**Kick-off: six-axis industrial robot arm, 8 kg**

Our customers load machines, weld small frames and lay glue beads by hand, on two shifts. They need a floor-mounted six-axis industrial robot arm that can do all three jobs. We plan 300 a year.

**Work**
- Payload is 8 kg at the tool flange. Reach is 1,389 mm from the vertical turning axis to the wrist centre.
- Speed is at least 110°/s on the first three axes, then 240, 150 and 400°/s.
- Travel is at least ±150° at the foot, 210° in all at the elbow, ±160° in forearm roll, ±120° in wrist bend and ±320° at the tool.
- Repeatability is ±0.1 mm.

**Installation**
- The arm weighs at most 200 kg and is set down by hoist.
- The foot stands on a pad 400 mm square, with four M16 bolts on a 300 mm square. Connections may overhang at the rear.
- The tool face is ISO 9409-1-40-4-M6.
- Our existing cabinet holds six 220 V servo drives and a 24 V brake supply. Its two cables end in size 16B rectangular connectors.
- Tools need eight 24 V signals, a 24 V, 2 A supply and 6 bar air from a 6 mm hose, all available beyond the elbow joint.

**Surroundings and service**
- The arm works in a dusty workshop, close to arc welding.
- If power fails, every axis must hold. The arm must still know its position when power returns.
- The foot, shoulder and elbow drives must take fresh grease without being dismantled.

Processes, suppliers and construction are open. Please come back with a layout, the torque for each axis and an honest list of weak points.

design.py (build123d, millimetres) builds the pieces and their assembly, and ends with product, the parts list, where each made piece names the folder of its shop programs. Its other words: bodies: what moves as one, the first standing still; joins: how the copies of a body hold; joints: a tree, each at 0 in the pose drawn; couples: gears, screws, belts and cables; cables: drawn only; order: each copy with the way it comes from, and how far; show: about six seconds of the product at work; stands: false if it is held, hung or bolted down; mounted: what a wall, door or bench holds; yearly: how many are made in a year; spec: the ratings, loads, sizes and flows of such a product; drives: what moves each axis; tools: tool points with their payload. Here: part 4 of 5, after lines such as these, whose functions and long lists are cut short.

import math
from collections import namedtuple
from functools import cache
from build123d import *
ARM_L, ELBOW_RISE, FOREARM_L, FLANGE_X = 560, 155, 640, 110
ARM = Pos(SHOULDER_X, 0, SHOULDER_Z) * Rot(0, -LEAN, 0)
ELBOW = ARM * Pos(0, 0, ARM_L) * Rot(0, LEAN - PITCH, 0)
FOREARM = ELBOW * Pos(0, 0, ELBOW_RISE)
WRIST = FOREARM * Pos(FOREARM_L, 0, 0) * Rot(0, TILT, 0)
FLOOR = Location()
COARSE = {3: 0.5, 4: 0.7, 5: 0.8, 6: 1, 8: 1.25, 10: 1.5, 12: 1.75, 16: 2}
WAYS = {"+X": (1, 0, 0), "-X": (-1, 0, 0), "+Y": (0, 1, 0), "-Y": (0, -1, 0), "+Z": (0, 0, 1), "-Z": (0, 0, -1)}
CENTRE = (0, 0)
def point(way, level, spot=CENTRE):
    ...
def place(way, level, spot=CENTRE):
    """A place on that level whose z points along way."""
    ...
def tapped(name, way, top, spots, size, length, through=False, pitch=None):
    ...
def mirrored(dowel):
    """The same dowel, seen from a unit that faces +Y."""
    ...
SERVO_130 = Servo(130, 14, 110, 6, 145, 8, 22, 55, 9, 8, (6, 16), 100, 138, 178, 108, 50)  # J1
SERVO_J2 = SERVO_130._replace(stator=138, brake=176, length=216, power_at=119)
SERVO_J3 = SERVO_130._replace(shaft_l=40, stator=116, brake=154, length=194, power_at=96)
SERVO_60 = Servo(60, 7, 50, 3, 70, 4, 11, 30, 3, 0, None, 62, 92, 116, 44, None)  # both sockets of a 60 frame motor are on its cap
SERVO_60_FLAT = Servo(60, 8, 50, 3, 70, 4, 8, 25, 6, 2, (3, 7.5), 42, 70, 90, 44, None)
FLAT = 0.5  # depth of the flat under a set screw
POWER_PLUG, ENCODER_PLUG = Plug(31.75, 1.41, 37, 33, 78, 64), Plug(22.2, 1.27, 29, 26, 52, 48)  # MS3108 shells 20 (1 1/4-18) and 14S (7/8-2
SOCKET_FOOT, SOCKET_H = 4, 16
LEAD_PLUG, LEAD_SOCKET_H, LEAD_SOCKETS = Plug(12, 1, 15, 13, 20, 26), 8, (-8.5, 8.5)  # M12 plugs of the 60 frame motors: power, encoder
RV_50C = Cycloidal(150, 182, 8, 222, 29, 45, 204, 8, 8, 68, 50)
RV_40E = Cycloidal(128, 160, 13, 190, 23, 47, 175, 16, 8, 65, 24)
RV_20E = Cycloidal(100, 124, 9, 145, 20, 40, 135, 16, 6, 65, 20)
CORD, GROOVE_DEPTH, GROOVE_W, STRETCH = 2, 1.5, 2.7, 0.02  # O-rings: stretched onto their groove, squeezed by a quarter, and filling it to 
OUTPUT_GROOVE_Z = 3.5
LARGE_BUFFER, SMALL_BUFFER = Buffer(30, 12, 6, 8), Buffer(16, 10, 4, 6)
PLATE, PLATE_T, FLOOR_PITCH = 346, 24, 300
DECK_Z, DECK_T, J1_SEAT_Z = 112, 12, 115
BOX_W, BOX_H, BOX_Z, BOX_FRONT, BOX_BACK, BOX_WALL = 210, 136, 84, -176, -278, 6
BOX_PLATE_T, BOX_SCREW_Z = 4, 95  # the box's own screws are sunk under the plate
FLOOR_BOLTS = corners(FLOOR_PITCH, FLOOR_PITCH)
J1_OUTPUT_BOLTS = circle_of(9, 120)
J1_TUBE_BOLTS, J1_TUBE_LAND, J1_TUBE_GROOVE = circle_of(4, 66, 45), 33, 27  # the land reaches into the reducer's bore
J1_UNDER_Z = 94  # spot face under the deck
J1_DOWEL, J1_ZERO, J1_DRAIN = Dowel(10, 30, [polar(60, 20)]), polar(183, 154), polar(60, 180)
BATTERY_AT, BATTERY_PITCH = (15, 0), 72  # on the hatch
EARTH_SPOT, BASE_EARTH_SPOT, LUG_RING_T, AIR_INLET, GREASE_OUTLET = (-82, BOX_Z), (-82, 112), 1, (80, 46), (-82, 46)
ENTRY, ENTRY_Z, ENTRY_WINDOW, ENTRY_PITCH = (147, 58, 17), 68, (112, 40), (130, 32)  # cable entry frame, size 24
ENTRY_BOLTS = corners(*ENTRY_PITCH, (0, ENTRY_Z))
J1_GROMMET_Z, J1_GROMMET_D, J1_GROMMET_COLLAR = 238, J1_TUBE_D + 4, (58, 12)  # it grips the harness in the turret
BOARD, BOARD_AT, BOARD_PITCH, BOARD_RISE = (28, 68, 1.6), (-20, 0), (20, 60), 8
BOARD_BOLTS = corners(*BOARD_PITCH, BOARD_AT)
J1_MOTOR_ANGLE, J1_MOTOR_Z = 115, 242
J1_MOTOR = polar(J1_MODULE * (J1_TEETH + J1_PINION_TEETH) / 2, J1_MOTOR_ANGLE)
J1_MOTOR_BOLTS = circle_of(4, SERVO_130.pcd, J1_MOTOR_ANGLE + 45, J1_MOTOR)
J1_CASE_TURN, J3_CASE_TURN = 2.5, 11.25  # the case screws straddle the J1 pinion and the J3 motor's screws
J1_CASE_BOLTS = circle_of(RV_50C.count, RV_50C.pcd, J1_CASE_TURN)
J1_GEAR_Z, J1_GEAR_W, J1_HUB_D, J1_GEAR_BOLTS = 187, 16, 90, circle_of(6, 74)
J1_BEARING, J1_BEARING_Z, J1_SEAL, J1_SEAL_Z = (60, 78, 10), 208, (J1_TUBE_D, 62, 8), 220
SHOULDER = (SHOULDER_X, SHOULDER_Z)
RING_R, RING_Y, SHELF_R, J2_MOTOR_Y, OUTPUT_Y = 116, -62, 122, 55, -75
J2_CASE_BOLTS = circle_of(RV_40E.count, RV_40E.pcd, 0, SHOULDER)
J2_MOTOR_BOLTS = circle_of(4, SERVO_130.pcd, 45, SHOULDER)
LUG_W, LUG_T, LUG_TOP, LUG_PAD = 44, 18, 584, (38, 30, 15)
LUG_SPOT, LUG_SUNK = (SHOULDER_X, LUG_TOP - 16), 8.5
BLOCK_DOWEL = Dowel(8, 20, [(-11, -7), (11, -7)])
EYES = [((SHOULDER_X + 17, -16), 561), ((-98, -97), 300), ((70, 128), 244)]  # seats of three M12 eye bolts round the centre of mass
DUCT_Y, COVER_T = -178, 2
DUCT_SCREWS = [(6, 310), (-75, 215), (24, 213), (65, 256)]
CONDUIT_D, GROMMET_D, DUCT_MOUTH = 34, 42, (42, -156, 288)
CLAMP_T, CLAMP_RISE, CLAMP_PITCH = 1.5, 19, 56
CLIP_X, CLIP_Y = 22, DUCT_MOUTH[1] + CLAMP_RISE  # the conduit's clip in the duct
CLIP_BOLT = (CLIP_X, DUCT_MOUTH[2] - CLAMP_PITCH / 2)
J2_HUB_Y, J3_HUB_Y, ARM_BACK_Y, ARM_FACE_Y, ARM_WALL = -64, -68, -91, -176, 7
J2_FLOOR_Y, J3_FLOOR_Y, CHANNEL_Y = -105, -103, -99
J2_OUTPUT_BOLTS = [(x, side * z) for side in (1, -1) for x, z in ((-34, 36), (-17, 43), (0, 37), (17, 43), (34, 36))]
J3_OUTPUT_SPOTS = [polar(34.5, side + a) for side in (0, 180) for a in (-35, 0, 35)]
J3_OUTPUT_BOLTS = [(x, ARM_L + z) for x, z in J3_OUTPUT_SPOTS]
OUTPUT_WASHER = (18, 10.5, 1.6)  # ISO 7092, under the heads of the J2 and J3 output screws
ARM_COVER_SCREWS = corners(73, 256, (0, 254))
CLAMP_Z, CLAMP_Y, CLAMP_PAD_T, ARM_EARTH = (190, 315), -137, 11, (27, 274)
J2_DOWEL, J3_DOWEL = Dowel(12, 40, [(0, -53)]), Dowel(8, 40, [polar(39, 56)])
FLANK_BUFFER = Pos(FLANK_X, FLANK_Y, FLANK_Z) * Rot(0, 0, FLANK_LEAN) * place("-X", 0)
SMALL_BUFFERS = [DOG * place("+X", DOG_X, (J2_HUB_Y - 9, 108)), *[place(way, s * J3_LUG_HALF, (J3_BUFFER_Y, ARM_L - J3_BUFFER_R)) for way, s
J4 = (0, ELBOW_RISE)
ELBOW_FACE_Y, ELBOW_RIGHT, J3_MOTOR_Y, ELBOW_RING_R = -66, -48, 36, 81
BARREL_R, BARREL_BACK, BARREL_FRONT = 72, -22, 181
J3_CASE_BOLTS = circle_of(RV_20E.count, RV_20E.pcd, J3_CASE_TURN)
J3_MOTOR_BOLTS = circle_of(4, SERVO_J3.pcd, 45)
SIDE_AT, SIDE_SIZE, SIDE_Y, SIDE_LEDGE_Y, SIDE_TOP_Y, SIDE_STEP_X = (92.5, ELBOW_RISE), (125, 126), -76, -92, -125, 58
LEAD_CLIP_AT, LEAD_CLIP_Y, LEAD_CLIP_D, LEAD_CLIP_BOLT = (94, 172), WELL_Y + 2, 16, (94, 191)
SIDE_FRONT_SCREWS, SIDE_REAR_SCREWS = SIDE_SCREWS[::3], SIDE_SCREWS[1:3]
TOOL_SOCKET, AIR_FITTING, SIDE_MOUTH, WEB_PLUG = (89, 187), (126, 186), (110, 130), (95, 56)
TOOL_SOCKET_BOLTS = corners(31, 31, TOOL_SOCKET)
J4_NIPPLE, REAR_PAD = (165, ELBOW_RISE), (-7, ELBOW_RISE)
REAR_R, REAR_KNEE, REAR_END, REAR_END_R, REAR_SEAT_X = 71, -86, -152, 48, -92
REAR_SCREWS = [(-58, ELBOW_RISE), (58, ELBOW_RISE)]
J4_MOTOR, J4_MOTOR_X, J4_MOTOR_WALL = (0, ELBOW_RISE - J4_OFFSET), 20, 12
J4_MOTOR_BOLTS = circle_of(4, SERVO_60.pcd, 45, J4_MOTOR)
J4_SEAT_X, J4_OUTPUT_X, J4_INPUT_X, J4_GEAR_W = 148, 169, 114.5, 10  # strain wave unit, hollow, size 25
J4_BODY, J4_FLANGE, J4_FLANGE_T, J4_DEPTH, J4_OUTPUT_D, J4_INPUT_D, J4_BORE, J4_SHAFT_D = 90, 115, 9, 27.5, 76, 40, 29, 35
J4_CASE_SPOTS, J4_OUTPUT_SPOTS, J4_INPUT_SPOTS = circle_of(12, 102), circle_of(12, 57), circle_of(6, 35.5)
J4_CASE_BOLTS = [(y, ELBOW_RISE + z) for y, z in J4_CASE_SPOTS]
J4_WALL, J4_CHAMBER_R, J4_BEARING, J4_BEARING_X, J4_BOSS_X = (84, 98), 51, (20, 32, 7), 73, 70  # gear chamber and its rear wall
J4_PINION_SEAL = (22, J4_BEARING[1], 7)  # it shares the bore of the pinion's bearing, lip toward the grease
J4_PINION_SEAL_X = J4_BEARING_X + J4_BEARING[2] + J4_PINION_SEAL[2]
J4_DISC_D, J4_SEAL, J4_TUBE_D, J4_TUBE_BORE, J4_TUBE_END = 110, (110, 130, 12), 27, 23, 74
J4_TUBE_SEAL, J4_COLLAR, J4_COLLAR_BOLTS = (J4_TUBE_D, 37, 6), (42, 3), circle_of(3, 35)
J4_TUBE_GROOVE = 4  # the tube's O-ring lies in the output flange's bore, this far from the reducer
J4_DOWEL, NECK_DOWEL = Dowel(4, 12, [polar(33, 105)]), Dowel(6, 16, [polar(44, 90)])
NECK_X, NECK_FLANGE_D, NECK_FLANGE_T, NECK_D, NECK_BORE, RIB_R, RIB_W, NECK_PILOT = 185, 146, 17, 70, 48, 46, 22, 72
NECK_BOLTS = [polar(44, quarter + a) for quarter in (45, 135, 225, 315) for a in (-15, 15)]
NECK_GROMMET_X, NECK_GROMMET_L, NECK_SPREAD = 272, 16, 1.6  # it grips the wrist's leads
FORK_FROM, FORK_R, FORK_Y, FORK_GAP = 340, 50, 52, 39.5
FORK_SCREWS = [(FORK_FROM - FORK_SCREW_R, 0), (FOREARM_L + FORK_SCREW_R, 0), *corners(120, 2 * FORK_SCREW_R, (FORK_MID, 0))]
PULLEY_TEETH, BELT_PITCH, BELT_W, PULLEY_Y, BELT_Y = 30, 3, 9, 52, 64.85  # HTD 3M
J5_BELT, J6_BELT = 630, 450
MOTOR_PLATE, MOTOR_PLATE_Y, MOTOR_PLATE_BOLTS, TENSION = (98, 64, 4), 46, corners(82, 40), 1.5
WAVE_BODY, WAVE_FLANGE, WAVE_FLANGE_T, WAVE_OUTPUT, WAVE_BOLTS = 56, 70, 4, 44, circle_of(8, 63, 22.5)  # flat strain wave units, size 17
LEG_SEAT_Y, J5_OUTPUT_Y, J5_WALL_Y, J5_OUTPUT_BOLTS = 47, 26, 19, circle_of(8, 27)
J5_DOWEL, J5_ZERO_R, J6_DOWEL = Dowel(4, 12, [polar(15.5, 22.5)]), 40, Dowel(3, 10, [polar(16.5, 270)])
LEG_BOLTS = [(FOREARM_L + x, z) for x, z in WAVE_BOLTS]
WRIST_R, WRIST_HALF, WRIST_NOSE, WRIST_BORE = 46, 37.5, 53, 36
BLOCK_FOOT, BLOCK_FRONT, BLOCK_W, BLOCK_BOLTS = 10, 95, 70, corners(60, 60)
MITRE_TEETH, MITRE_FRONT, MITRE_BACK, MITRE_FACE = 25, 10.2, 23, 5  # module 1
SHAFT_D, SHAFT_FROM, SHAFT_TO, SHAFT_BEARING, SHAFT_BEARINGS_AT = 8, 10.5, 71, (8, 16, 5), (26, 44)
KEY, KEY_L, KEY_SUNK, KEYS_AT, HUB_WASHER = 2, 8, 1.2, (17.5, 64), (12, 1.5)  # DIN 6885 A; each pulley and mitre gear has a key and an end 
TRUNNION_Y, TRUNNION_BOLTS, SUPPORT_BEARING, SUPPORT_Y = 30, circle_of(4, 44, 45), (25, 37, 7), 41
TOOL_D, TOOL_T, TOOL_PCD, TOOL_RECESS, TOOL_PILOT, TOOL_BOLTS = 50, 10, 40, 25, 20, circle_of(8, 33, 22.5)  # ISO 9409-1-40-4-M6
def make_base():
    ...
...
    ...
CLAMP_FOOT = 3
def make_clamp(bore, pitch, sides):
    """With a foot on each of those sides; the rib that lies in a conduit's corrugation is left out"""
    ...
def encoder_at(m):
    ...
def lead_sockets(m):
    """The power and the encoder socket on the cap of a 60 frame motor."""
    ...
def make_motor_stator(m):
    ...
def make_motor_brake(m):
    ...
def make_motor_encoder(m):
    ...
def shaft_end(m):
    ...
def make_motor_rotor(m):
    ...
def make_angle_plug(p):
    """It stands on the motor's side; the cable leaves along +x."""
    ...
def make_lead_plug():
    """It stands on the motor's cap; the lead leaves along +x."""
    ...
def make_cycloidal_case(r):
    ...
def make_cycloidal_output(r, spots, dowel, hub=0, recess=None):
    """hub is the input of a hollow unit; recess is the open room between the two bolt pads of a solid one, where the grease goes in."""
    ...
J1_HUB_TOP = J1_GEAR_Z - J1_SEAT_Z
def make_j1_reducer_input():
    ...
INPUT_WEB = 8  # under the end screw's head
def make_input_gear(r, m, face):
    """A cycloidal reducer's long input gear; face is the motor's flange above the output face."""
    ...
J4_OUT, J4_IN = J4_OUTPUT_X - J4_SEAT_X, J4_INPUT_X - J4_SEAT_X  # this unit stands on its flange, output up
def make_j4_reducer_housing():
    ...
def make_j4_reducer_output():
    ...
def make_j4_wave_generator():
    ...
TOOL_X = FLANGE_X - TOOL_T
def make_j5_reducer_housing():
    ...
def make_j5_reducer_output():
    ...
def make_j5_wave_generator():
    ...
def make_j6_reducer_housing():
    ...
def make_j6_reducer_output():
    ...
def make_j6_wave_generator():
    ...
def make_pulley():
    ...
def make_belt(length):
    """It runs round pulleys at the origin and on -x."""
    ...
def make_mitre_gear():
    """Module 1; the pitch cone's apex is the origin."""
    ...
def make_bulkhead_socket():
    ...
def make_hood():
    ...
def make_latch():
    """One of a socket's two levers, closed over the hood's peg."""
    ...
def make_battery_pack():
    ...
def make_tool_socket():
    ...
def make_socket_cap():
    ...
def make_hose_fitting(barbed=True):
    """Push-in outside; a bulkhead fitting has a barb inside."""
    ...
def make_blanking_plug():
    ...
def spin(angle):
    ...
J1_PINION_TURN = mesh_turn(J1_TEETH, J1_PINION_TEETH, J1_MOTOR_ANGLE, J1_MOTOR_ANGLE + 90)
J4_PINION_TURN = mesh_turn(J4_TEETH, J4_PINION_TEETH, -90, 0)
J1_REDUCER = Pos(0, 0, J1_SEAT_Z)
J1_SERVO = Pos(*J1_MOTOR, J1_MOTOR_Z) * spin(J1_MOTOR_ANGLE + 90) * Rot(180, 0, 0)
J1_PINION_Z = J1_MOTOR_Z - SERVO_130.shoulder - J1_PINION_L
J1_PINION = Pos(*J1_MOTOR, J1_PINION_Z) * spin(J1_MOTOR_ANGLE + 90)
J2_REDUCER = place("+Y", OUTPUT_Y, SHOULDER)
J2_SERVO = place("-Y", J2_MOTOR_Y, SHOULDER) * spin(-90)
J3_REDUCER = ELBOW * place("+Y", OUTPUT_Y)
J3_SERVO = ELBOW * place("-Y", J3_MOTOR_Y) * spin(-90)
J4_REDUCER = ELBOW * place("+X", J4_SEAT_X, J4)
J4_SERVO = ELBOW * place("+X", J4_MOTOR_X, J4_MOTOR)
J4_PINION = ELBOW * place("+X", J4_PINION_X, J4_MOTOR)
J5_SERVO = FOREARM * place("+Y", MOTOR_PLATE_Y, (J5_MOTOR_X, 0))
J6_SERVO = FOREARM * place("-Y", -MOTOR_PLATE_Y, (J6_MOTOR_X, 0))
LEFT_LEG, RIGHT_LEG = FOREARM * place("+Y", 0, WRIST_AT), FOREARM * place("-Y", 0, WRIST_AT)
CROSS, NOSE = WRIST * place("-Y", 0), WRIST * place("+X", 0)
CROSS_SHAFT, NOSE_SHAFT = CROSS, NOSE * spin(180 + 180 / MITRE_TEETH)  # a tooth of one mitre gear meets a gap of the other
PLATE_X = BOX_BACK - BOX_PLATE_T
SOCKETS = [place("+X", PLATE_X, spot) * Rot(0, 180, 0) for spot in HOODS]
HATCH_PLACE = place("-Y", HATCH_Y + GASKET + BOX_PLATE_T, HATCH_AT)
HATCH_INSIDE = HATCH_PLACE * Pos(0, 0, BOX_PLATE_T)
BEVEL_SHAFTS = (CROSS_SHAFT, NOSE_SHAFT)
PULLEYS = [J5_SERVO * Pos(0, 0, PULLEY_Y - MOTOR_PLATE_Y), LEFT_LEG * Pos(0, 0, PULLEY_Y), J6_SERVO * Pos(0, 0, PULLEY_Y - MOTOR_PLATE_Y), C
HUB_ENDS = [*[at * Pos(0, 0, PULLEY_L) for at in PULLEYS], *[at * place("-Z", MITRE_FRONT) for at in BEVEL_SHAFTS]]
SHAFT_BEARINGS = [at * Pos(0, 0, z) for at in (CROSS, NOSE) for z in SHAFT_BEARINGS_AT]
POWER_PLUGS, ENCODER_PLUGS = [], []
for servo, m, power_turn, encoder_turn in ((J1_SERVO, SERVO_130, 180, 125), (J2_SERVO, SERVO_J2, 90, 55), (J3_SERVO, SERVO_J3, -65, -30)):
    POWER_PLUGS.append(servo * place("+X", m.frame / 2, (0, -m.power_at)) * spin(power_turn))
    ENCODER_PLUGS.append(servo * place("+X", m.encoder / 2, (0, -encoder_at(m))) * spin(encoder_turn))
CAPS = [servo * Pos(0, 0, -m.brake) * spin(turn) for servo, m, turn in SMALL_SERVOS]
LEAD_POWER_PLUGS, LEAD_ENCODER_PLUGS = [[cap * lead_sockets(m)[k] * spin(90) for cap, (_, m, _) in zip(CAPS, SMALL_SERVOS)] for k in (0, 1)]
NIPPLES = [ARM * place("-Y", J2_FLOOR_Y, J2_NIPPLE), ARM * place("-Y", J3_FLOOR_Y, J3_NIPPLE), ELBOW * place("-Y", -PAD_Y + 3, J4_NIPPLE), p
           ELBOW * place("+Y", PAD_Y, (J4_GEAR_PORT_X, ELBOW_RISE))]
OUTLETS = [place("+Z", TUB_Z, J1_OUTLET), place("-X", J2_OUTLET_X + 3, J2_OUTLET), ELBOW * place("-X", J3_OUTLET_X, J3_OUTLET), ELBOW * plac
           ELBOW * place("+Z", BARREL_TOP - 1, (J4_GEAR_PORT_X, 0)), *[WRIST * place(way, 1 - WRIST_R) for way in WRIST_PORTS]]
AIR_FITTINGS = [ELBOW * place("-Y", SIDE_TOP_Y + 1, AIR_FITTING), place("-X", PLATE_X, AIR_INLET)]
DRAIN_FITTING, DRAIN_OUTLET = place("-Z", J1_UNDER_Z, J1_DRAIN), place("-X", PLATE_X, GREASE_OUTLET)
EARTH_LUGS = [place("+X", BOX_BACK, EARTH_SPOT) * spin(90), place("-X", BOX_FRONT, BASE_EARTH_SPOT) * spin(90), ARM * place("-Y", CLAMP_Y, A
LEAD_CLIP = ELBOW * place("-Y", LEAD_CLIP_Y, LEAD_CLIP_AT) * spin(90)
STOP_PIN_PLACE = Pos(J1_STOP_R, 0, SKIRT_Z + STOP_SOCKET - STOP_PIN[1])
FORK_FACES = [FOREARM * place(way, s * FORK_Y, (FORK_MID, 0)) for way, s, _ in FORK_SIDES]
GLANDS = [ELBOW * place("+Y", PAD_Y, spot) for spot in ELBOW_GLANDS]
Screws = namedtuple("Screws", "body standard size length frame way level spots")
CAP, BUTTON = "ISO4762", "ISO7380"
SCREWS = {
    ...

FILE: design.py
    "Base earth screw": Screws("base", CAP, 4, 8, FLOOR, "-X", BOX_FRONT - LUG_RING_T, [BASE_EARTH_SPOT]),
    "Entry screw": Screws("base", CAP, 5, 25, FLOOR, "-X", BOX_FRONT - ENTRY[2], ENTRY_BOLTS),
    "J1 case screw": Screws("turret", CAP, 8, 30, FLOOR, "-Z", J1_SEAT_Z + RV_50C.flange_from, J1_CASE_BOLTS),
    "J1 motor screw": Screws("turret", CAP, 8, 25, FLOOR, "+Z", J1_MOTOR_Z + SERVO_130.flange, J1_MOTOR_BOLTS),
    "J2 case screw": Screws("turret", CAP, 8, 40, FLOOR, "-Y", OUTPUT_Y + RV_40E.flange_from, J2_CASE_BOLTS),
    "J2 motor screw": Screws("turret", CAP, 8, 30, FLOOR, "+Y", J2_MOTOR_Y + SERVO_130.flange, J2_MOTOR_BOLTS),
    "Clip screw": Screws("turret", CAP, 5, 10, FLOOR, "-Y", CLIP_Y - CLAMP_FOOT, [CLIP_BOLT]),
    "Duct screw": Screws("turret", BUTTON, 4, 10, FLOOR, "-Y", DUCT_Y - COVER_T, DUCT_SCREWS),
    "Shoulder block screw": Screws("turret", CAP, 8, 20, FLOOR, "-Y", RING_Y - LUG_PAD[2] + LUG_SUNK, [LUG_SPOT]),
    "Blanking screw": Screws("turret", CAP, 12, 16, FLOOR, "+Z", EYES[0][1], [EYES[0][0]]),  # it closes the top eye bolt's hole
    "J1 gear screw": Screws("J1 centre gear", CAP, 5, 20, FLOOR, "+Z", J1_GEAR_Z + J1_GEAR_W - 5.5, J1_GEAR_BOLTS),
    "J1 pinion screw": Screws("J1 rotor", BUTTON, 6, 16, FLOOR, "-Z", J1_PINION_Z - END_WASHER[1], [J1_MOTOR]),
    "J2 input screw": Screws("J2 rotor", CAP, 6, 20, FLOOR, "-Y", J2_MOTOR_Y - SERVO_130.shaft_l - INPUT_WEB, [SHOULDER]),
    # The output screws, class 12.9, stand on hardened washers and are tightened to 30 kN.
    "J2 output screw": Screws("lower arm", CAP, 10, 45, ARM, "-Y", J2_FLOOR_Y - OUTPUT_WASHER[2], J2_OUTPUT_BOLTS),
    "J3 output screw": Screws("lower arm", CAP, 10, 45, ARM, "-Y", J3_FLOOR_Y - OUTPUT_WASHER[2], J3_OUTPUT_BOLTS),
    "Clamp screw": Screws("lower arm", CAP, 5, 10, ARM, "-Y", CLAMP_Y - CLAMP_FOOT, CLAMP_BOLTS),
    "Arm earth screw": Screws("lower arm", CAP, 4, 10, ARM, "-Y", CLAMP_Y - LUG_RING_T, [ARM_EARTH]),
    "Arm cover screw": Screws("lower arm", BUTTON, 5, 10, ARM, "-Y", ARM_FACE_Y - COVER_T, ARM_COVER_SCREWS),
    "J3 case screw": Screws("elbow", CAP, 6, 35, ELBOW, "-Y", OUTPUT_Y + RV_20E.flange_from, J3_CASE_BOLTS),
    "J3 motor screw": Screws("elbow", CAP, 8, 30, ELBOW, "+Y", J3_MOTOR_Y + SERVO_J3.flange, J3_MOTOR_BOLTS),
    "J3 input screw": Screws("J3 rotor", CAP, 6, 20, ELBOW, "-Y", J3_MOTOR_Y - SERVO_J3.shaft_l - INPUT_WEB, [CENTRE]),
    "J4 case screw": Screws("elbow", CAP, 4, 20, ELBOW, "+X", J4_SEAT_X + J4_FLANGE_T, J4_CASE_BOLTS),
    "J4 motor screw": Screws("elbow", CAP, 4, 16, ELBOW, "-X", J4_MOTOR_X - SERVO_60.flange, J4_MOTOR_BOLTS),
    "Rear cover screw": Screws("elbow", CAP, 5, 80, ELBOW, "-X", REAR_SEAT_X, REAR_SCREWS),
    "Side cover long screw": Screws("elbow", CAP, 4, 50, ELBOW, "-Y", SIDE_SUNK_Y, SIDE_FRONT_SCREWS),
    "Side cover short screw": Screws("elbow", CAP, 4, 20, ELBOW, "-Y", SIDE_LEDGE_Y + 4, SIDE_REAR_SCREWS),
    "Pad screw": Screws("elbow", BUTTON, 5, 6, ELBOW, "-Y", -PAD_Y, [REAR_PAD]),
    "Lead clip screw": Screws("elbow", CAP, 5, 10, ELBOW, "-Y", LEAD_CLIP_Y - CLAMP_FOOT, [LEAD_CLIP_BOLT]),
    "Tool socket screw": Screws("elbow", CAP, 3, 8, ELBOW, "-Y", SIDE_TOP_Y - 2, TOOL_SOCKET_BOLTS),
    "J4 gear screw": Screws("J4 input", CAP, 3, 16, FOREARM, "-X", J4_INPUT_X - J4_GEAR_W, J4_INPUT_SPOTS),
    "J4 output screw": Screws("forearm", CAP, 4, 16, FOREARM, "+X", NECK_X + J4_DISC_PILOT - 11, J4_OUTPUT_SPOTS),
    "J4 tube screw": Screws("forearm", CAP, 3, 8, FOREARM, "+X", NECK_X + J4_DISC_PILOT + J4_COLLAR[1], J4_COLLAR_BOLTS),
    "Neck screw": Screws("forearm", CAP, 8, 25, FOREARM, "+X", NECK_FRONT, NECK_BOLTS),
    "J5 motor screw": Screws("forearm", CAP, 4, 12, J5_SERVO, "-Z", -SERVO_60_FLAT.flange, SMALL_MOTOR_SPOTS),
    "J6 motor screw": Screws("forearm", CAP, 4, 12, J6_SERVO, "-Z", -SERVO_60_FLAT.flange, SMALL_MOTOR_SPOTS),
    "J5 plate screw": Screws("forearm", CAP, 4, 12, J5_SERVO, "+Z", MOTOR_PLATE[2], MOTOR_PLATE_BOLTS),
    "J6 plate screw": Screws("forearm", CAP, 4, 12, J6_SERVO, "+Z", MOTOR_PLATE[2], MOTOR_PLATE_BOLTS),
    "J5 case screw": Screws("forearm", CAP, 3, 10, FOREARM, "+Y", CAP_TOP, LEG_BOLTS),
    "Bearing cap screw": Screws("forearm", CAP, 3, 10, FOREARM, "-Y", -CAP_TOP, LEG_BOLTS),
    "Left cover screw": Screws("forearm", CAP, 4, 10, FOREARM, "+Y", FORK_Y + DOME_SEAT, FORK_SCREWS),
    "Right cover screw": Screws("forearm", CAP, 4, 10, FOREARM, "-Y", -FORK_Y - DOME_SEAT, FORK_SCREWS),
    "J5 output screw": Screws("wrist", CAP, 4, 12, WRIST, "-Y", J5_WALL_Y, J5_OUTPUT_BOLTS),
    "Trunnion screw": Screws("wrist", CAP, 3, 10, WRIST, "-Y", -TRUNNION_Y - TRUNNION_T, TRUNNION_BOLTS),
    "Wrist block screw": Screws("wrist", CAP, 5, 20, WRIST, "+X", WRIST_NOSE + BLOCK_FOOT, BLOCK_BOLTS),
    "J6 case screw": Screws("wrist", CAP, 3, 10, WRIST, "+X", BLOCK_FRONT + WAVE_FLANGE_T, WAVE_BOLTS),
    "Tool flange screw": Screws("flange", CAP, 3, 12, WRIST, "+X", FLANGE_X - TOOL_SUNK, TOOL_BOLTS),
}


def screws(name):
    s = SCREWS[name]
    screw = (make_cap_screw if s.standard == CAP else make_button_screw)(s.size, s.length)
    return [s.frame * place(s.way, s.level, spot) * screw for spot in s.spots]


# Every dowel: the body that it moves with, the face that it stands out of, and the piece that it is pressed into.
Pins = namedtuple("Pins", "body dowel frame way level host")
DOWELS = {
    "J1 dowel": Pins("base", J1_DOWEL, FLOOR, "-Z", J1_SEAT_Z, "J1 reducer output"),
    "Block dowel": Pins("turret", BLOCK_DOWEL, Pos(LUG_SPOT[0], 0, LUG_SPOT[1]), "-Y", RING_Y, "Turret"),
    "J2 dowel": Pins("lower arm", J2_DOWEL, ARM, "-Y", OUTPUT_Y, "J2 reducer output"),
    "J3 dowel": Pins("lower arm", J3_DOWEL, ARM * Pos(0, 0, ARM_L), "-Y", OUTPUT_Y, "J3 reducer output"),
    "J4 dowel": Pins("forearm", J4_DOWEL, FOREARM, "+X", J4_OUTPUT_X, "J4 reducer output"),
    "Neck dowel": Pins("forearm", NECK_DOWEL, FOREARM, "+X", NECK_X, "J4 output flange"),
    "J5 dowel": Pins("wrist", J5_DOWEL, WRIST, "-Y", J5_OUTPUT_Y, "J5 reducer output"),
    "J6 dowel": Pins("flange", J6_DOWEL, WRIST, "+X", TOOL_X, "J6 reducer output"),
}


def dowels(name):
    p = DOWELS[name]
    return [p.frame * place(p.way, p.level, spot) * make_dowel(p.dowel.d, p.dowel.length) for spot in p.dowel.spots]


def on_flat(shaft, z, length):
    """The place of a set screw that bears on a shaft's flat."""
    return place("+X", shaft / 2 - FLAT + length, (0, z))


if __name__ == "__main__":
    pulley, mitre_gear, bevel_shaft, nipple, gland = make_pulley(), make_mitre_gear(), make_bevel_shaft(), make_grease_nipple(), make_cable_gland()
    bulkhead, hood, latch, clamp, motor_plate, dome = make_bulkhead_socket(), make_hood(), make_latch(), make_clamp(CONDUIT_D, CLAMP_PITCH, (-1, 1)), make_motor_plate(), make_forearm_cover()
    assembly = Compound(children=[
        FLOOR * make_base(),  # Base-1
        *[place("+Z", PLATE_T - 1, spot) * make_floor_anchor() for spot in FLOOR_BOLTS],  # Floor anchor
        place("+X", BOX_FRONT, (0, BOX_Z)) * Rot(0, 180, 0) * make_connector_box(),  # Connector box-1
        place("+X", PLATE_X, (0, BOX_Z)) * make_connector_plate(),  # Connector plate-1
        place("+X", BOX_BACK, (0, BOX_Z)) * make_plate_gasket(),  # Plate gasket-1
        *[at * bulkhead for at in SOCKETS],  # Bulkhead socket
        *[at * hood for at in SOCKETS],  # Connector hood
        *[at * spin(turn) * latch for at in SOCKETS for turn in (0, 180)],  # Connector latch
        HATCH_PLACE * make_battery_hatch(),  # Battery hatch-1
        HATCH_INSIDE * make_hatch_gasket(),  # Hatch gasket-1
        HATCH_INSIDE * Pos(BATTERY_AT) * make_battery_pack(),  # Battery pack-1
        *[HATCH_INSIDE * Pos(spot) * make_board_spacer() for spot in BOARD_BOLTS],  # Board spacer
        HATCH_INSIDE * Pos(*BOARD_AT, BOARD_RISE) * make_battery_board(),  # Battery board-1
        DRAIN_FITTING * make_hose_fitting(False),  # Drain fitting-1
        DRAIN_OUTLET * make_hose_fitting(),  # Grease outlet-1
        DRAIN_OUTLET * make_blanking_plug(),  # Grease outlet plug-1
        Pos(0, 0, J1_UNDER_Z) * make_j1_cable_tube(),  # J1 cable tube-1
        Pos(0, 0, J1_UNDER_Z + J1_TUBE_GROOVE) * make_o_ring(RV_50C.bore),  # J1 tube O-ring-1
        place("-X", BOX_FRONT, (0, ENTRY_Z)) * make_cable_entry(),  # Cable entry-1
        *[at * make_earth_lug() for at in EARTH_LUGS],  # Earth lug
        J1_REDUCER * make_cycloidal_output(RV_50C, J1_OUTPUT_BOLTS, J1_DOWEL, J1_HUB_D),  # J1 reducer output-1
        J1_REDUCER * spin(J1_CASE_TURN) * make_cycloidal_case(RV_50C),  # J1 reducer case-1
        J1_REDUCER * make_j1_reducer_input(),  # J1 reducer input-1
        J1_REDUCER * Pos(0, 0, RV_50C.flange_to + 8) * make_o_ring(RV_50C.case),  # J1 reducer O-ring-1
        Pos(0, 0, J1_GEAR_Z) * make_j1_centre_gear(),  # J1 centre gear-1
        Pos(0, 0, J1_BEARING_Z) * make_inner_ring(*J1_BEARING),  # J1 bearing inner ring-1
        Pos(0, 0, J1_BEARING_Z) * make_outer_ring(*J1_BEARING),  # J1 bearing outer ring-1
        Pos(0, 0, J1_SEAL_Z) * make_lip_seal(*J1_SEAL),  # J1 tube seal-1
        FLOOR * make_turret(),  # Turret-1
        STOP_PIN_PLACE * make_j1_stop_pin(),  # J1 stop pin-1
        STOP_PIN_PLACE * Pos(0, 0, 1) * make_stop_sleeve(),  # J1 stop sleeve-1
        Pos(0, 0, J1_GROMMET_Z) * make_harness_grommet(),  # Harness grommet-1
        place("-Y", DUCT_Y) * make_duct_cover(),  # Duct cover-1
        place("-Y", CLIP_Y, (CLIP_X, DUCT_MOUTH[2])) * spin(-90) * make_clamp(CONDUIT_D, CLAMP_PITCH, (1,)),  # Conduit clip-1
        place("-Y", RING_Y, LUG_SPOT) * make_shoulder_block(),  # Shoulder block-1
        J1_SERVO * make_motor_stator(SERVO_130),  # J1 motor stator-1
        J1_SERVO * spin(-J1_PINION_TURN) * make_motor_rotor(SERVO_130),  # J1 motor rotor-1
        J1_SERVO * Pos(0, 0, -SERVO_130.stator) * make_motor_brake(SERVO_130),  # J1 motor brake-1
        J1_SERVO * Pos(0, 0, -SERVO_130.brake) * make_motor_encoder(SERVO_130),  # J1 motor encoder-1
        J2_SERVO * make_motor_stator(SERVO_J2),  # J2 motor stator-1
        J2_SERVO * make_motor_rotor(SERVO_J2),  # J2 motor rotor-1
        J2_SERVO * Pos(0, 0, -SERVO_J2.stator) * make_motor_brake(SERVO_130),  # J2 motor brake-1
        J2_SERVO * Pos(0, 0, -SERVO_J2.brake) * make_motor_encoder(SERVO_130),  # J2 motor encoder-1
        *[at * Pos(0, 0, SERVO_130.pilot_h / 2) * make_o_ring(SERVO_130.pilot) for at in (J1_SERVO, J2_SERVO, J3_SERVO)],  # Motor O-ring
        J1_PINION * spin(J1_PINION_TURN) * make_j1_pinion(),  # J1 pinion-1
        J1_PINION * Pos(0, 0, -END_WASHER[1]) * make_end_washer(),  # End washer-1
        J2_REDUCER * make_cycloidal_case(RV_40E),  # J2 reducer case-1
        ARM * place("+Y", OUTPUT_Y) * make_cycloidal_output(RV_40E, J2_OUTPUT_BOLTS, mirrored(J2_DOWEL), recess=(116, 40)),  # J2 reducer output-1
        ARM * place("+Y", OUTPUT_Y + OUTPUT_GROOVE_Z) * make_o_ring(RV_40E.output),  # J2 output O-ring-1
        J2_REDUCER * spin(90) * make_input_gear(RV_40E, SERVO_J2, J2_MOTOR_Y - OUTPUT_Y),  # J2 reducer input gear-1
        J2_REDUCER * Pos(0, 0, RV_40E.flange_to + 8) * make_o_ring(RV_40E.case),  # J2 reducer O-ring-1
        ARM * make_lower_arm(),  # Lower arm-1
        ARM * FLANK_BUFFER * make_buffer(LARGE_BUFFER),  # Large buffer-1
        *[ARM * at * make_buffer(SMALL_BUFFER) for at in SMALL_BUFFERS],  # Small buffer
        ARM * place("-Y", ARM_FACE_Y) * make_arm_cover(),  # Arm cover-1
        *[ARM * place("-Y", CLAMP_Y, (0, z)) * clamp for z in CLAMP_Z],  # Conduit clamp

        ARM * place("+Y", OUTPUT_Y, ARM_TOP) * make_cycloidal_output(RV_20E, J3_OUTPUT_SPOTS, mirrored(J3_DOWEL), recess=(30, 84)),  # J3 reducer output-1
        ARM * place("+Y", OUTPUT_Y + OUTPUT_GROOVE_Z, ARM_TOP) * make_o_ring(RV_20E.output),  # J3 output O-ring-1
        J3_REDUCER * spin(J3_CASE_TURN) * make_cycloidal_case(RV_20E),  # J3 reducer case-1
        J3_REDUCER * spin(90) * make_input_gear(RV_20E, SERVO_J3, J3_MOTOR_Y - OUTPUT_Y),  # J3 reducer input gear-1
        J3_REDUCER * Pos(0, 0, RV_20E.flange_to + 8) * make_o_ring(RV_20E.case),  # J3 reducer O-ring-1
        ELBOW * make_elbow_housing(),  # Elbow housing-1
        J3_SERVO * make_motor_stator(SERVO_J3),  # J3 motor stator-1
        J3_SERVO * make_motor_rotor(SERVO_J3),  # J3 motor rotor-1
        J3_SERVO * Pos(0, 0, -SERVO_J3.stator) * make_motor_brake(SERVO_130),  # J3 motor brake-1
        J3_SERVO * Pos(0, 0, -SERVO_J3.brake) * make_motor_encoder(SERVO_130),  # J3 motor encoder-1
        *[at * make_angle_plug(POWER_PLUG) for at in POWER_PLUGS],  # Power plug
        *[at * make_angle_plug(ENCODER_PLUG) for at in ENCODER_PLUGS],  # Encoder plug
        *[at * make_lead_plug() for at in LEAD_POWER_PLUGS],  # Small power plug
        *[at * make_lead_plug() for at in LEAD_ENCODER_PLUGS],  # Small encoder plug
        *[at * nipple for at in NIPPLES],  # Grease nipple
        *[at * make_outlet_plug() for at in OUTLETS],  # Outlet plug
        *[at * gland for at in GLANDS],  # Cable gland
        ELBOW * place("-Y", ELBOW_RIGHT, WEB_PLUG) * make_core_plug(),  # Core plug-1
        LEAD_CLIP * make_clamp(LEAD_CLIP_D, 2 * math.dist(LEAD_CLIP_AT, LEAD_CLIP_BOLT), (1,)),  # Lead clip-1
        ELBOW * place("-Y", SIDE_Y) * make_side_gasket(),  # Side gasket-1
        ELBOW * make_side_cover(),  # Side cover-1
        ELBOW * place("-Y", SIDE_ROOF_Y, SIDE_MOUTH) * make_conduit_grommet(),  # Conduit grommet-1
        ELBOW * place("-Y", SIDE_TOP_Y + 1, TOOL_SOCKET) * make_tool_socket(),  # Tool socket-1
        ELBOW * place("-Y", SIDE_TOP_Y + 1, TOOL_SOCKET) * make_socket_cap(),  # Tool socket cap-1
        *[at * make_hose_fitting() for at in AIR_FITTINGS],  # Air fitting
        ELBOW * place("-X", BARREL_BACK, J4) * make_rear_cover(),  # Rear cover-1
        ELBOW * place("-X", BARREL_BACK, J4) * make_rear_gasket(),  # Rear gasket-1
        J4_SERVO * make_motor_stator(SERVO_60),  # J4 motor stator-1
        J4_SERVO * spin(J4_PINION_TURN) * make_motor_rotor(SERVO_60),  # J4 motor rotor-1
        J4_SERVO * Pos(0, 0, -SERVO_60.stator) * make_motor_brake(SERVO_60),  # J4 motor brake-1
        CAPS[0] * make_motor_encoder(SERVO_60),  # J4 motor encoder-1
        J4_PINION * spin(J4_PINION_TURN) * make_j4_pinion_shaft(),  # J4 pinion shaft-1
        *[J4_PINION * spin(J4_PINION_TURN) * on_flat(SERVO_60.shaft, z, 5) * make_set_screw(4, 5) for _, z in J4_SET_SCREWS],  # J4 set screw
        ELBOW * place("+X", J4_BEARING_X, J4_MOTOR) * make_inner_ring(*J4_BEARING),  # J4 bearing inner ring-1
        ELBOW * place("+X", J4_BEARING_X, J4_MOTOR) * make_outer_ring(*J4_BEARING),  # J4 bearing outer ring-1
        ELBOW * place("-X", J4_PINION_SEAL_X, J4_MOTOR) * make_lip_seal(*J4_PINION_SEAL),  # J4 pinion seal-1
        FOREARM * place("+X", J4_INPUT_X - J4_GEAR_W) * make_j4_gear(),  # J4 gear-1
        J4_REDUCER * make_j4_reducer_housing(),  # J4 reducer housing-1
        J4_REDUCER * make_j4_reducer_output(),  # J4 reducer output-1
        J4_REDUCER * make_j4_wave_generator(),  # J4 wave generator-1
        FOREARM * place("+X", BARREL_FRONT - J4_SEAL[2]) * make_lip_seal(*J4_SEAL, NECK_FLANGE_D - 1),  # J4 seal-1
        FOREARM * place("+X", J4_OUTPUT_X) * make_j4_output_flange(),  # J4 output flange-1
        FOREARM * place("+X", J4_TUBE_END) * make_j4_cable_tube(),  # J4 cable tube-1
        FOREARM * place("+X", J4_OUTPUT_X + J4_TUBE_GROOVE) * make_j4_tube_o_ring(),  # J4 tube O-ring-1
        ELBOW * place("-X", J4_WALL[1], J4) * make_lip_seal(*J4_TUBE_SEAL),  # J4 tube seal-1
        FOREARM * make_forearm(),  # Forearm-1
        FOREARM * place("+X", NECK_GROMMET_X) * make_neck_grommet(),  # Neck grommet-1
        *[at * dome for at in FORK_FACES],  # Forearm cover
        *[at * make_forearm_gasket() for at in FORK_FACES],  # Forearm gasket
        *[at * motor_plate for at in (J5_SERVO, J6_SERVO)],  # Motor plate
        *[at * make_motor_stator(SERVO_60_FLAT) for at in (J5_SERVO, J6_SERVO)],  # Wrist motor stator
        *[at * make_motor_rotor(SERVO_60_FLAT) for at in (J5_SERVO, J6_SERVO)],  # Wrist motor rotor
        *[at * Pos(0, 0, -SERVO_60_FLAT.stator) * make_motor_brake(SERVO_60_FLAT) for at in (J5_SERVO, J6_SERVO)],  # Wrist motor brake
        *[at * make_motor_encoder(SERVO_60_FLAT) for at in CAPS[1:]],  # Wrist motor encoder
        *[at * pulley for at in PULLEYS],  # Pulley
        LEFT_LEG * Pos(0, 0, BELT_Y) * make_belt(J5_BELT),  # J5 belt-1
        RIGHT_LEG * Pos(0, 0, BELT_Y) * make_belt(J6_BELT),  # J6 belt-1
        LEFT_LEG * make_j5_reducer_housing(),  # J5 reducer housing-1
        WRIST * place("+Y", J5_OUTPUT_Y) * make_j5_reducer_output(),  # J5 reducer output-1
        LEFT_LEG * make_j5_wave_generator(),  # J5 wave generator-1
        RIGHT_LEG * make_bearing_cap(),  # Bearing cap-1
        RIGHT_LEG * Pos(0, 0, SUPPORT_Y) * make_outer_ring(*SUPPORT_BEARING),  # Support bearing outer ring-1
        CROSS * Pos(0, 0, SUPPORT_Y) * make_inner_ring(*SUPPORT_BEARING),  # Support bearing inner ring-1
        WRIST * make_wrist_body(),  # Wrist body-1
        CROSS * make_trunnion(),  # Trunnion-1
        NOSE * make_wrist_block(),  # Wrist block-1
        *[at * make_inner_ring(*SHAFT_BEARING) for at in SHAFT_BEARINGS],  # Shaft bearing inner ring
        *[at * make_outer_ring(*SHAFT_BEARING) for at in SHAFT_BEARINGS],  # Shaft bearing outer ring
        *[at * bevel_shaft for at in BEVEL_SHAFTS],  # Bevel shaft
        *[at * seat * make_key() for at in BEVEL_SHAFTS for seat in KEY_SEATS],  # Shaft key
        *[at * Pos(0, 0, SPACER_FROM) * make_bearing_spacer() for at in BEVEL_SHAFTS],  # Bearing spacer
        *[at * Pos(0, 0, MITRE_BACK) * make_mesh_shim() for at in BEVEL_SHAFTS],  # Mesh shim
        *[at * mitre_gear for at in BEVEL_SHAFTS],  # Mitre gear
        *[at * make_hub_washer() for at in HUB_ENDS],  # Hub washer
        *[at * Pos(0, 0, HUB_WASHER[1]) * make_button_screw(3, 8) for at in HUB_ENDS],  # Hub screw
        NOSE * make_j6_reducer_housing(),  # J6 reducer housing-1
        NOSE * make_j6_reducer_output(),  # J6 reducer output-1
        NOSE_SHAFT * make_j6_wave_generator(),  # J6 wave generator-1
        NOSE * Pos(0, 0, TOOL_X) * make_tool_flange(),  # Tool flange-1
        *dowels("J1 dowel"),  # J1 dowel
        *dowels("Block dowel"),  # Block dowel
        *dowels("J2 dowel"),  # J2 dowel
        *dowels("J3 dowel"),  # J3 dowel
        *dowels("J4 dowel"),  # J4 dowel
        *dowels("Neck dowel"),  # Neck dowel
        *dowels("J5 dowel"),  # J5 dowel
        *dowels("J6 dowel"),  # J6 dowel
        *screws("J1 output screw"),  # J1 output screw
        *screws("J1 tube screw"),  # J1 tube screw
        *screws("Box screw"),  # Box screw
        *screws("Plate screw"),  # Plate screw
        *screws("Hatch screw"),  # Hatch screw
        *screws("Socket screw"),  # Socket screw
        *screws("Battery screw"),  # Battery screw
        *screws("Board screw"),  # Board screw
        *screws("Earth screw"),  # Earth screw
        *screws("Base earth screw"),  # Base earth screw
        *screws("Entry screw"),  # Entry screw
        *screws("J1 case screw"),  # J1 case screw
        *screws("J1 motor screw"),  # J1 motor screw
        *screws("J2 case screw"),  # J2 case screw
        *screws("J2 motor screw"),  # J2 motor screw
        *screws("Clip screw"),  # Clip screw
        *screws("Duct screw"),  # Duct screw
        *screws("Shoulder block screw"),  # Shoulder block screw
        *screws("Blanking screw"),  # Blanking screw
        *screws("J1 gear screw"),  # J1 gear screw
        *screws("J1 pinion screw"),  # J1 pinion screw
        *screws("J2 input screw"),  # J2 input screw
        *[ARM * place("-Y", J2_FLOOR_Y, spot) * make_output_washer() for spot in J2_OUTPUT_BOLTS],  # J2 output washer
        *[ARM * place("-Y", J3_FLOOR_Y, spot) * make_output_washer() for spot in J3_OUTPUT_BOLTS],  # J3 output washer
        *screws("J2 output screw"),  # J2 output screw
        *screws("J3 output screw"),  # J3 output screw
        *screws("Clamp screw"),  # Clamp screw
        *screws("Arm earth screw"),  # Arm earth screw
        *screws("Arm cover screw"),  # Arm cover screw
        *screws("J3 case screw"),  # J3 case screw
        *screws("J3 motor screw"),  # J3 motor screw
        *screws("J3 input screw"),  # J3 input screw
        *screws("J4 case screw"),  # J4 case screw
        *screws("J4 motor screw"),  # J4 motor screw
        *screws("Rear cover screw"),  # Rear cover screw
        *screws("Side cover long screw"),  # Side cover long screw
        *screws("Side cover short screw"),  # Side cover short screw
        *screws("Pad screw"),  # Pad screw
        *screws("Lead clip screw"),  # Lead clip screw
        *screws("Tool socket screw"),  # Tool socket screw
        *screws("J4 gear screw"),  # J4 gear screw
        *screws("J4 output screw"),  # J4 output screw
        *screws("J4 tube screw"),  # J4 tube screw
        *screws("Neck screw"),  # Neck screw
        *screws("J5 motor screw"),  # J5 motor screw
        *screws("J6 motor screw"),  # J6 motor screw
        *screws("J5 plate screw"),  # J5 plate screw
        *screws("J6 plate screw"),  # J6 plate screw
        *screws("J5 case screw"),  # J5 case screw
        *screws("Bearing cap screw"),  # Bearing cap screw
        *screws("Left cover screw"),  # Left cover screw
        *screws("Right cover screw"),  # Right cover screw
        *screws("J5 output screw"),  # J5 output screw
        *screws("Trunnion screw"),  # Trunnion screw
        *screws("Wrist block screw"),  # Wrist block screw
        *screws("J6 case screw"),  # J6 case screw
        *screws("Tool flange screw"),  # Tool flange screw
    ])


# ================================================================ the product
ORANGE, BLACK, BRIGHT, DARK = "#f57f0c paint", "#17181d paint", "bright steel", "blackened steel"
PIECES, COPIES, BODIES = {}, {}, {}


def piece(name, body, entry):
    """body names what the copies move with: one body, (body, count), or a list with one body a copy."""
    bodies = [body] if isinstance(body, str) else [body[0]] * body[1] if isinstance(body, tuple) else body
    PIECES[name], COPIES[name] = entry, [f"{name}-{k + 1}" for k in range(len(bodies))]
    for copy, owner in zip(COPIES[name], bodies):
        BODIES.setdefault(owner, []).append(copy)


def threads_of(features):
    """The threads among a piece's holes."""
    return [{"male": False, "d": f.thread[0], "pitch": f.thread[1], "from": list(point(f.way, f.top, spot)), "to": list(Vector(point(f.way, f.top, spot)) - Vector(WAYS[f.way]) * f.thread[2])}
            for f in features if f.thread for spot in f.spots]


def stud(size, pitch, start, end, male=True):
    return [{"male": male, "d": size, "pitch": pitch, "from": list(start), "to": list(end)}]


def made(name, body, material, finish):
    piece(name, body, {"folder": name.lower().replace(" ", "_"), "material": material, "finish": finish})


def bought(name, body, what, material, finish, grams, threads=None):
    piece(name, body, {"bought": what, "material": material, "finish": finish, "grams": grams, **({"threads": threads} if threads else {})})


def servo_motor(name, what, m, on, rotor, grams):
    if m.power_at:
        power, encoder = [stud(p.thread, p.pitch, (x + SOCKET_FOOT + 1.5, 0, z), (x + SOCKET_H, 0, z))
                          for p, x, z in ((POWER_PLUG, m.frame / 2, -m.power_at), (ENCODER_PLUG, m.encoder / 2, m.brake - encoder_at(m)))]
    else:
        power, encoder = None, [stud(LEAD_PLUG.thread, LEAD_PLUG.pitch, *[(at * Pos(0, 0, z)).position for z in (1, LEAD_SOCKET_H)])[0] for at in lead_sockets(m)]
    bought(f"{name} stator", on, what, "aluminium and electrical steel", "#0e0e10 paint", grams[0], power)
    bought(f"{name} rotor", rotor, what, "steel", BRIGHT, grams[1], threads_of(shaft_end(m)))
    bought(f"{name} brake", on, what, "steel", "#0e0e10 paint", grams[2])
    bought(f"{name} encoder", on, what, "aluminium", "#0e0e10 paint", grams[3], encoder)


def ball_bearing(name, what, inner, outer, grams):
    bought(f"{name} inner ring", inner, what, "bearing steel", BRIGHT, 0.4 * grams)
    bought(f"{name} outer ring", outer, what, "bearing steel", BRIGHT, 0.6 * grams)


made("Base", "base", "ductile iron", BLACK)
made("Connector box", "base", "aluminium A356", BLACK)
made("Connector plate", "base", "mild steel S235", BLACK)
made("Battery hatch", "base", "mild steel S235", BLACK)
made("Battery board", "base", "FR4", "green")
made("J1 cable tube", "base", "steel C45", BRIGHT)
made("Turret", "turret", "ductile iron", ORANGE)
made("Duct cover", "turret", "mild steel S235", ORANGE)
made("Shoulder block", "turret", "steel C45", DARK)
made("J1 stop pin", "turret", "alloy steel 42CrMo4", DARK)
made("J1 centre gear", "J1 centre gear", "case-hardening steel 16MnCr5", "grey steel")
made("J1 pinion", "J1 rotor", "case-hardening steel 16MnCr5", "grey steel")
made("End washer", "J1 rotor", "mild steel S235", DARK)
made("Lower arm", "lower arm", "aluminium A356", ORANGE)  # heat treated to T6, as are elbow housing and forearm
made("Arm cover", "lower arm", "aluminium 5052-H32", ORANGE)
made("Elbow housing", "elbow", "aluminium A356", ORANGE)
made("Side cover", "elbow", "aluminium A356", ORANGE)
made("Rear cover", "elbow", "aluminium A356", ORANGE)
made("J4 pinion shaft", "J4 rotor", "case-hardening steel 16MnCr5", "grey steel")
made("J4 gear", "J4 input", "case-hardening steel 16MnCr5", "grey steel")
made("J4 output flange", "forearm", "steel C45", DARK)
made("J4 cable tube", "forearm", "steel C45", BRIGHT)
made("Forearm", "forearm", "aluminium A356", ORANGE)
made("Forearm cover", ("forearm", 2), "aluminium A356", ORANGE)
made("Motor plate", ("forearm", 2), "mild steel S235", "zinc steel")
made("Bearing cap", "forearm", "aluminium 6061-T6", "aluminium")
made("Wrist body", "wrist", "aluminium 6061-T6", ORANGE)
made("Trunnion", "wrist", "steel C45", DARK)
made("Wrist block", "wrist", "aluminium 6061-T6", "black anodised")
PULLEY_BODIES, SHAFT_BODIES = ["J5 rotor", "J5 input", "J6 rotor", "J6 cross shaft"], ["J6 cross shaft", "J6 input"]
made("Bevel shaft", SHAFT_BODIES, "steel C45", BRIGHT)
made("Bearing spacer", SHAFT_BODIES, "steel C45", BRIGHT)
made("Mesh shim", SHAFT_BODIES, "steel C45", BRIGHT)
made("Hub washer", PULLEY_BODIES + SHAFT_BODIES, "mild steel S235", DARK)
made("Tool flange", "flange", "steel C45", DARK)
for name, body in (("Plate gasket", "base"), ("Hatch gasket", "base"), ("Side gasket", "elbow"), ("Rear gasket", "elbow"), ("Forearm gasket", ("forearm", 2))):
    made(name, body, "rubber NBR", "black rubber")

WITH = "3000 rpm, 220 V, with 24 V spring brake and 17-bit absolute encoder"
FAST = "5000 rpm at most, rated at " + WITH
IN_GREASE = WITH + ", and an oil seal on its shaft"  # these shafts stand in the reducers' grease
servo_motor("J1 motor", f"AC servo motor, 130 frame, 1 kW, 3.2 N m, {IN_GREASE}", SERVO_130, "turret", "J1 rotor", (3400, 1350, 1500, 500))
servo_motor("J2 motor", f"AC servo motor, 130 frame, 1.5 kW, 4.8 N m, {IN_GREASE}", SERVO_J2, "turret", "J2 rotor", (5000, 1950, 1500, 500))
servo_motor("J3 motor", f"AC servo motor, 130 frame, short shaft, 1.25 kW, 4 N m, {IN_GREASE}", SERVO_J3, "elbow", "J3 rotor", (4100, 1550, 1500, 500))
servo_motor("J4 motor", f"AC servo motor, 60 frame, 200 W, 0.64 N m, {FAST}", SERVO_60, "elbow", "J4 rotor", (650, 250, 400, 80))
servo_motor("Wrist motor", f"AC servo motor, flat 60 frame, 100 W, 0.32 N m, {FAST}", SERVO_60_FLAT, ("forearm", 2), ["J5 rotor", "J6 rotor"], (400, 140, 300, 60))

J1_UNIT, J2_UNIT, J3_UNIT = ("cycloidal reducer, hollow, size 50C, 32.54 to 1, 490 N m", "cycloidal reducer, size 40E, 121 to 1, 412 N m", "cycloidal reducer, size 20E, 121 to 1, 167 N m")
J4_UNIT = "strain wave reducer, size 25 with hollow input shaft and a pilot and dowel hole at its output, 50 to 1, 39 N m"  # its bearing takes a moment of 258 N m: the loaded forearm asks 80 at rest and 215 in a fast lift
J5_UNIT, J6_UNIT = "strain wave reducer, flat unit 17 with input shaft, 100 to 1, 16 N m", "strain wave reducer, flat unit 17 with input hub, 50 to 1, 11 N m"
for joint, unit, case, output, spots, grams in (("J1", J1_UNIT, "turret", "base", J1_OUTPUT_BOLTS, (6400, 7500)), ("J2", J2_UNIT, "turret", "lower arm", J2_OUTPUT_BOLTS, (3900, 5000)),
                                                ("J3", J3_UNIT, "elbow", "lower arm", J3_OUTPUT_SPOTS, (1800, 2700))):
    bought(f"{joint} reducer case", case, unit, "alloy steel", "grey steel", grams[0])
    bought(f"{joint} reducer output", output, unit, "alloy steel", BRIGHT, grams[1], threads_of([tapped("OUTPUT", "-Z", 0, spots, 10, 18)]))
bought("J1 reducer input", "J1 centre gear", J1_UNIT, "alloy steel", BRIGHT, 700, threads_of([tapped("GEAR", "+Z", J1_HUB_TOP, J1_GEAR_BOLTS, 5, 12)]))
bought("J2 reducer input gear", "J2 rotor", J2_UNIT, "alloy steel", BRIGHT, 400)
bought("J3 reducer input gear", "J3 rotor", J3_UNIT, "alloy steel", BRIGHT, 250)
bought("J4 reducer housing", "elbow", J4_UNIT, "alloy steel", "grey steel", 1428)
bought("J4 reducer output", "forearm", J4_UNIT, "bearing steel", BRIGHT, 420, threads_of([tapped("OUTPUT", "+Z", J4_OUT, J4_OUTPUT_SPOTS, 4, 8.5)]))
bought("J4 wave generator", "J4 input", J4_UNIT, "alloy steel", BRIGHT, 200, threads_of([tapped("INPUT", "-Z", J4_IN, J4_INPUT_SPOTS, 3, 7)]))
bought("J5 reducer housing", "forearm", J5_UNIT, "alloy steel", "grey steel", 250)
bought("J5 reducer output", "wrist", J5_UNIT, "bearing steel", BRIGHT, 120, threads_of([tapped("OUTPUT", "-Z", 0, J5_OUTPUT_BOLTS, 4, 6.5)]))
bought("J5 wave generator", "J5 input", J5_UNIT, "alloy steel", BRIGHT, 70, threads_of(SHAFT_ENDS[1:]))
bought("J6 reducer housing", "wrist", J6_UNIT, "alloy steel", DARK, 280)
bought("J6 reducer output", "flange", J6_UNIT, "bearing steel", DARK, 120, threads_of([tapped("OUTPUT", "+Z", TOOL_X, TOOL_BOLTS, 3, 7.5)]))
bought("J6 wave generator", "J6 input", J6_UNIT, "alloy steel", BRIGHT, 70)

ball_bearing("J1 bearing", "thin section bearing 60 x 78 x 10, radial, clearance C3, 11.4 kN", "J1 centre gear", "turret", 100)
ball_bearing("J4 bearing", "ball bearing 6804-2RS, 20 x 32 x 7", "J4 rotor", "elbow", 18)
ball_bearing("Support bearing", "ball bearing 6805-2RS, 25 x 37 x 7", "wrist", "forearm", 22)
ball_bearing("Shaft bearing", "ball bearing 688-2RS, 8 x 16 x 5", ["J6 cross shaft"] * 2 + ["J6 input"] * 2, ("wrist", 4), 4)
bought("J1 tube seal", "turret", "shaft seal 48 x 62 x 8, NBR", "rubber NBR", "black rubber", 18)
bought("J4 tube seal", "elbow", "shaft seal 27 x 37 x 6, NBR", "rubber NBR", "black rubber", 5)
bought("J4 pinion seal", "elbow", "shaft seal 22 x 32 x 7, FKM", "rubber FKM", "black rubber", 5)
bought("J4 seal", "elbow", "shaft seal 110 x 130 x 12 with dust flange, NBR", "rubber NBR", "black rubber", 80)
for name, body, seat in (("J1 reducer O-ring", "turret", RV_50C.case), ("J2 reducer O-ring", "turret", RV_40E.case), ("J3 reducer O-ring", "elbow", RV_20E.case),
                         ("J1 tube O-ring", "base", RV_50C.bore), ("J2 output O-ring", "lower arm", RV_40E.output), ("J3 output O-ring", "lower arm", RV_20E.output),
                         ("Motor O-ring", ["turret", "turret", "elbow"], SERVO_130.pilot)):
    bought(name, body, f"ORING {round((seat - 2 * GROOVE_DEPTH) * (1 - STRETCH))}x{CORD}", "rubber NBR", "black rubber", round(seat / 80, 1))
bought("J4 tube O-ring", "forearm", f"ORING {J4_TUBE_O_RING}x{CORD}", "rubber NBR", "black rubber", 0.3)

bought("Pulley", PULLEY_BODIES, "timing pulley HTD 3M, 30 teeth, 9 mm belt, bore 8 with keyway", "aluminium 6061", "aluminium", 24)
bought("Mitre gear", SHAFT_BODIES, "mitre bevel gear, module 1, 25 teeth, bore 8 with keyway, hardened", "alloy steel", "grey steel", 28)
for name, length in (("J5 belt", J5_BELT), ("J6 belt", J6_BELT)):
    bought(name, "forearm", f"timing belt HTD 3M, 9 wide, endless, {length} long", "rubber CR", "black rubber", 14)
bought("Shaft key", [body for body in SHAFT_BODIES for _ in KEYS_AT], f"parallel key DIN 6885 A, {KEY} x {KEY} x {KEY_L}", "steel C45", BRIGHT, 0.24)
piece("Hub screw", PULLEY_BODIES + SHAFT_BODIES, {"bought": "ISO7380 M3x8", "finish": DARK})
piece("J4 set screw", ("J4 rotor", 2), {"bought": "ISO4026 M4x5"})
for name, spots in (("J2 output washer", J2_OUTPUT_BOLTS), ("J3 output washer", J3_OUTPUT_BOLTS)):
    bought(name, ("lower arm", len(spots)), "hardened washer ISO 7092, 10.5 x 18 x 1.6, 300 HV", "steel", DARK, 2.1)
for name, p in DOWELS.items():
    d, length, spots = p.dowel
    bought(name, (p.body, len(spots)), f"hardened dowel pin ISO 8734, {d} m6 x {length}", "bearing steel", BRIGHT, round(0.0061 * d * d * length, 1))
for name, count, b, grams in (("Large buffer", 1, LARGE_BUFFER, 18), ("Small buffer", len(SMALL_BUFFERS), SMALL_BUFFER, 5)):
    bought(name, ("lower arm", count), f"polyurethane stop buffer {b.d} x {b.height}, 90 Shore A, with M{b.stud} stud", "TPU", "black rubber", grams, stud(b.stud, COARSE[b.stud], (0, 0, 0), (0, 0, -b.stud_l)))
bought("J1 stop sleeve", "turret", "polyurethane buffer sleeve 20 x 28 x 24, 90 Shore A", "TPU", "black rubber", 9)

HEAVY = "heavy-duty connector 16B with two latches and crimp insert"  # right: modules with 8 pins of 40 A and 20 of 16 A, 500 V; left: 72 pins, 250 V, 10 A
bought("Bulkhead socket", ("base", 2), HEAVY, "aluminium A380", "#9da2a4 paint", 300)
bought("Connector hood", ("base", 2), HEAVY, "aluminium A380", "#9da2a4 paint", 380)
bought("Connector latch", ("base", 4), HEAVY, "stainless steel 304", "zinc steel", 35)
bought("Battery pack", "base", "lithium encoder battery pack, two cells of 3.6 V and 2.7 Ah, each with lead and plug", "ABS", "black plastic", 70)
bought("Board spacer", ("base", 4), "hexagon spacer M3 x 8, male and female", "brass", "nickel", 1.6,
       stud(3, 0.5, (0, 0, 0), (0, 0, -BOX_PLATE_T)) + stud(3, 0.5, (0, 0, BOARD_RISE), (0, 0, BOARD_RISE - 6), False))
bought("Conduit grommet", "elbow", "sleeve grommet for 34 mm conduit, 42 mm hole", "rubber EPDM", "black rubber", 8)
bought("Harness grommet", "turret", "slit multi-hole grommet for seven leads, 52 mm hole", "rubber NBR", "black rubber", 28)
bought("Neck grommet", "forearm", "slit multi-hole grommet for four leads, 48 mm hole", "rubber NBR", "black rubber", 34)
for name, p, what, grams in (("Power plug", POWER_PLUG, "angled plug MS3108 shell 20, 7 pins, 500 V, 23 A", 150), ("Encoder plug", ENCODER_PLUG, "angled plug MS3108 shell 14S, 7 pins, 5 A", 80)):
    bought(name, ["turret", "turret", "elbow"], what, "aluminium", "#1c2019 paint", grams, stud(p.thread, p.pitch, (0, 0, SOCKET_FOOT + 1.5), (0, 0, SOCKET_H), False))
for name, what in (("Small power plug", "angled plug M12, M-coded, 5 pins and earth, 630 V, 8 A"), ("Small encoder plug", "angled plug M12, A-coded, 8 pins, 2 A")):
    bought(name, ["elbow", "forearm", "forearm"], what, "PA6", "black plastic", 14, stud(LEAD_PLUG.thread, LEAD_PLUG.pitch, (0, 0, 1), (0, 0, LEAD_SOCKET_H), False))
TOOL_CONNECTOR = "flanged round socket, 12 pins, 24 V, 2 A, with dust cap"
bought("Tool socket", "elbow", TOOL_CONNECTOR, "zinc", "#17181d paint", 60, stud(24, 1, (0, 0, 11), (0, 0, 19)))
bought("Tool socket cap", "elbow", TOOL_CONNECTOR, "PA6", "#5f8fc9 plastic", 5, stud(24, 1, (0, 0, 11), (0, 0, 19), False))
FITTING, FITTING_THREAD = "bulkhead fitting M10x1 for 6 mm hose, push-in outside and barb inside", stud(10, 1, (0, 0, 0), (0, 0, -7))
bought("Air fitting", ["elbow", "base"], FITTING, "brass", "nickel", 14, FITTING_THREAD)
bought("Grease outlet", "base", FITTING + ", with blanking plug", "brass", "nickel", 14, FITTING_THREAD)
bought("Grease outlet plug", "base", FITTING + ", with blanking plug", "PA6", "black plastic", 1)
bought("Drain fitting", "base", "push-in fitting M10x1 for 6 mm hose", "brass", "nickel", 13, FITTING_THREAD)
bought("Cable gland", ("elbow", 2), "cable gland M16x1.5 for 5 to 10 mm", "PA6", "black plastic", 7, stud(16, 1.5, (0, 0, 0), (0, 0, -8)))
bought("Grease nipple", ["lower arm", "lower arm", "elbow", "turret", "elbow"], "grease nipple DIN 71412 A, M6", "steel", "zinc steel", 3, stud(6, 1, (0, 0, 0), (0, 0, -5.5)))
bought("Core plug", "elbow", "screw plug M24x1.5 with hexagon socket and moulded seal", "steel", "grey steel", 35, stud(24, 1.5, (0, 0, 0), (0, 0, -10)))
bought("Outlet plug", ["turret"] * 2 + ["elbow"] * 3 + ["wrist"] * 2, "taper plug DIN 906 M10x1", "steel", DARK, 4, stud(10, 1, (0, 0, 0), (0, 0, -8)))
bought("Earth lug", ["base", "base", "lower arm"], "toothed ring terminal for M4, 2.5 mm2", "copper", "nickel", 1.3)
bought("Cable entry", "base", "split cable entry frame, size 24, with eight rubber inserts", "PA6", "black plastic", 150)
bought("Conduit clip", "turret", "one-screw clip for 34 mm corrugated conduit", "PA6", "black plastic", 6)
bought("Lead clip", "elbow", "one-screw cable clip for a 16 mm bundle", "PA6", "black plastic", 3)
bought("Floor anchor", ("base", 4), "anchor screw M16 with socket head, for concrete", "steel", DARK, 85, stud(16, 2, (0, 0, 0), (0, 0, 1 - PLATE_T)))
bought("Conduit clamp", ("lower arm", 2), "conduit clamp for 34 mm corrugated conduit", "PA6", "black plastic", 10)
PLATED = ("Duct screw", "Arm cover screw", "Tool socket screw", "Socket screw", "Earth screw", "Base earth screw", "Arm earth screw", "Pad screw")
for name, s in SCREWS.items():
    piece(name, (s.body, len(s.spots)), {"bought": f"{s.standard} M{s.size}x{s.length}", "finish": "zinc steel" if name in PLATED else DARK})


# ---------------------------------------------------------------- joints
def at(frame, spot=(0, 0, 0)):
    return list((frame * Pos(spot)).position)


def toward(frame, way):
    return list((frame * Pos(WAYS.get(way, way))).position - frame.position)
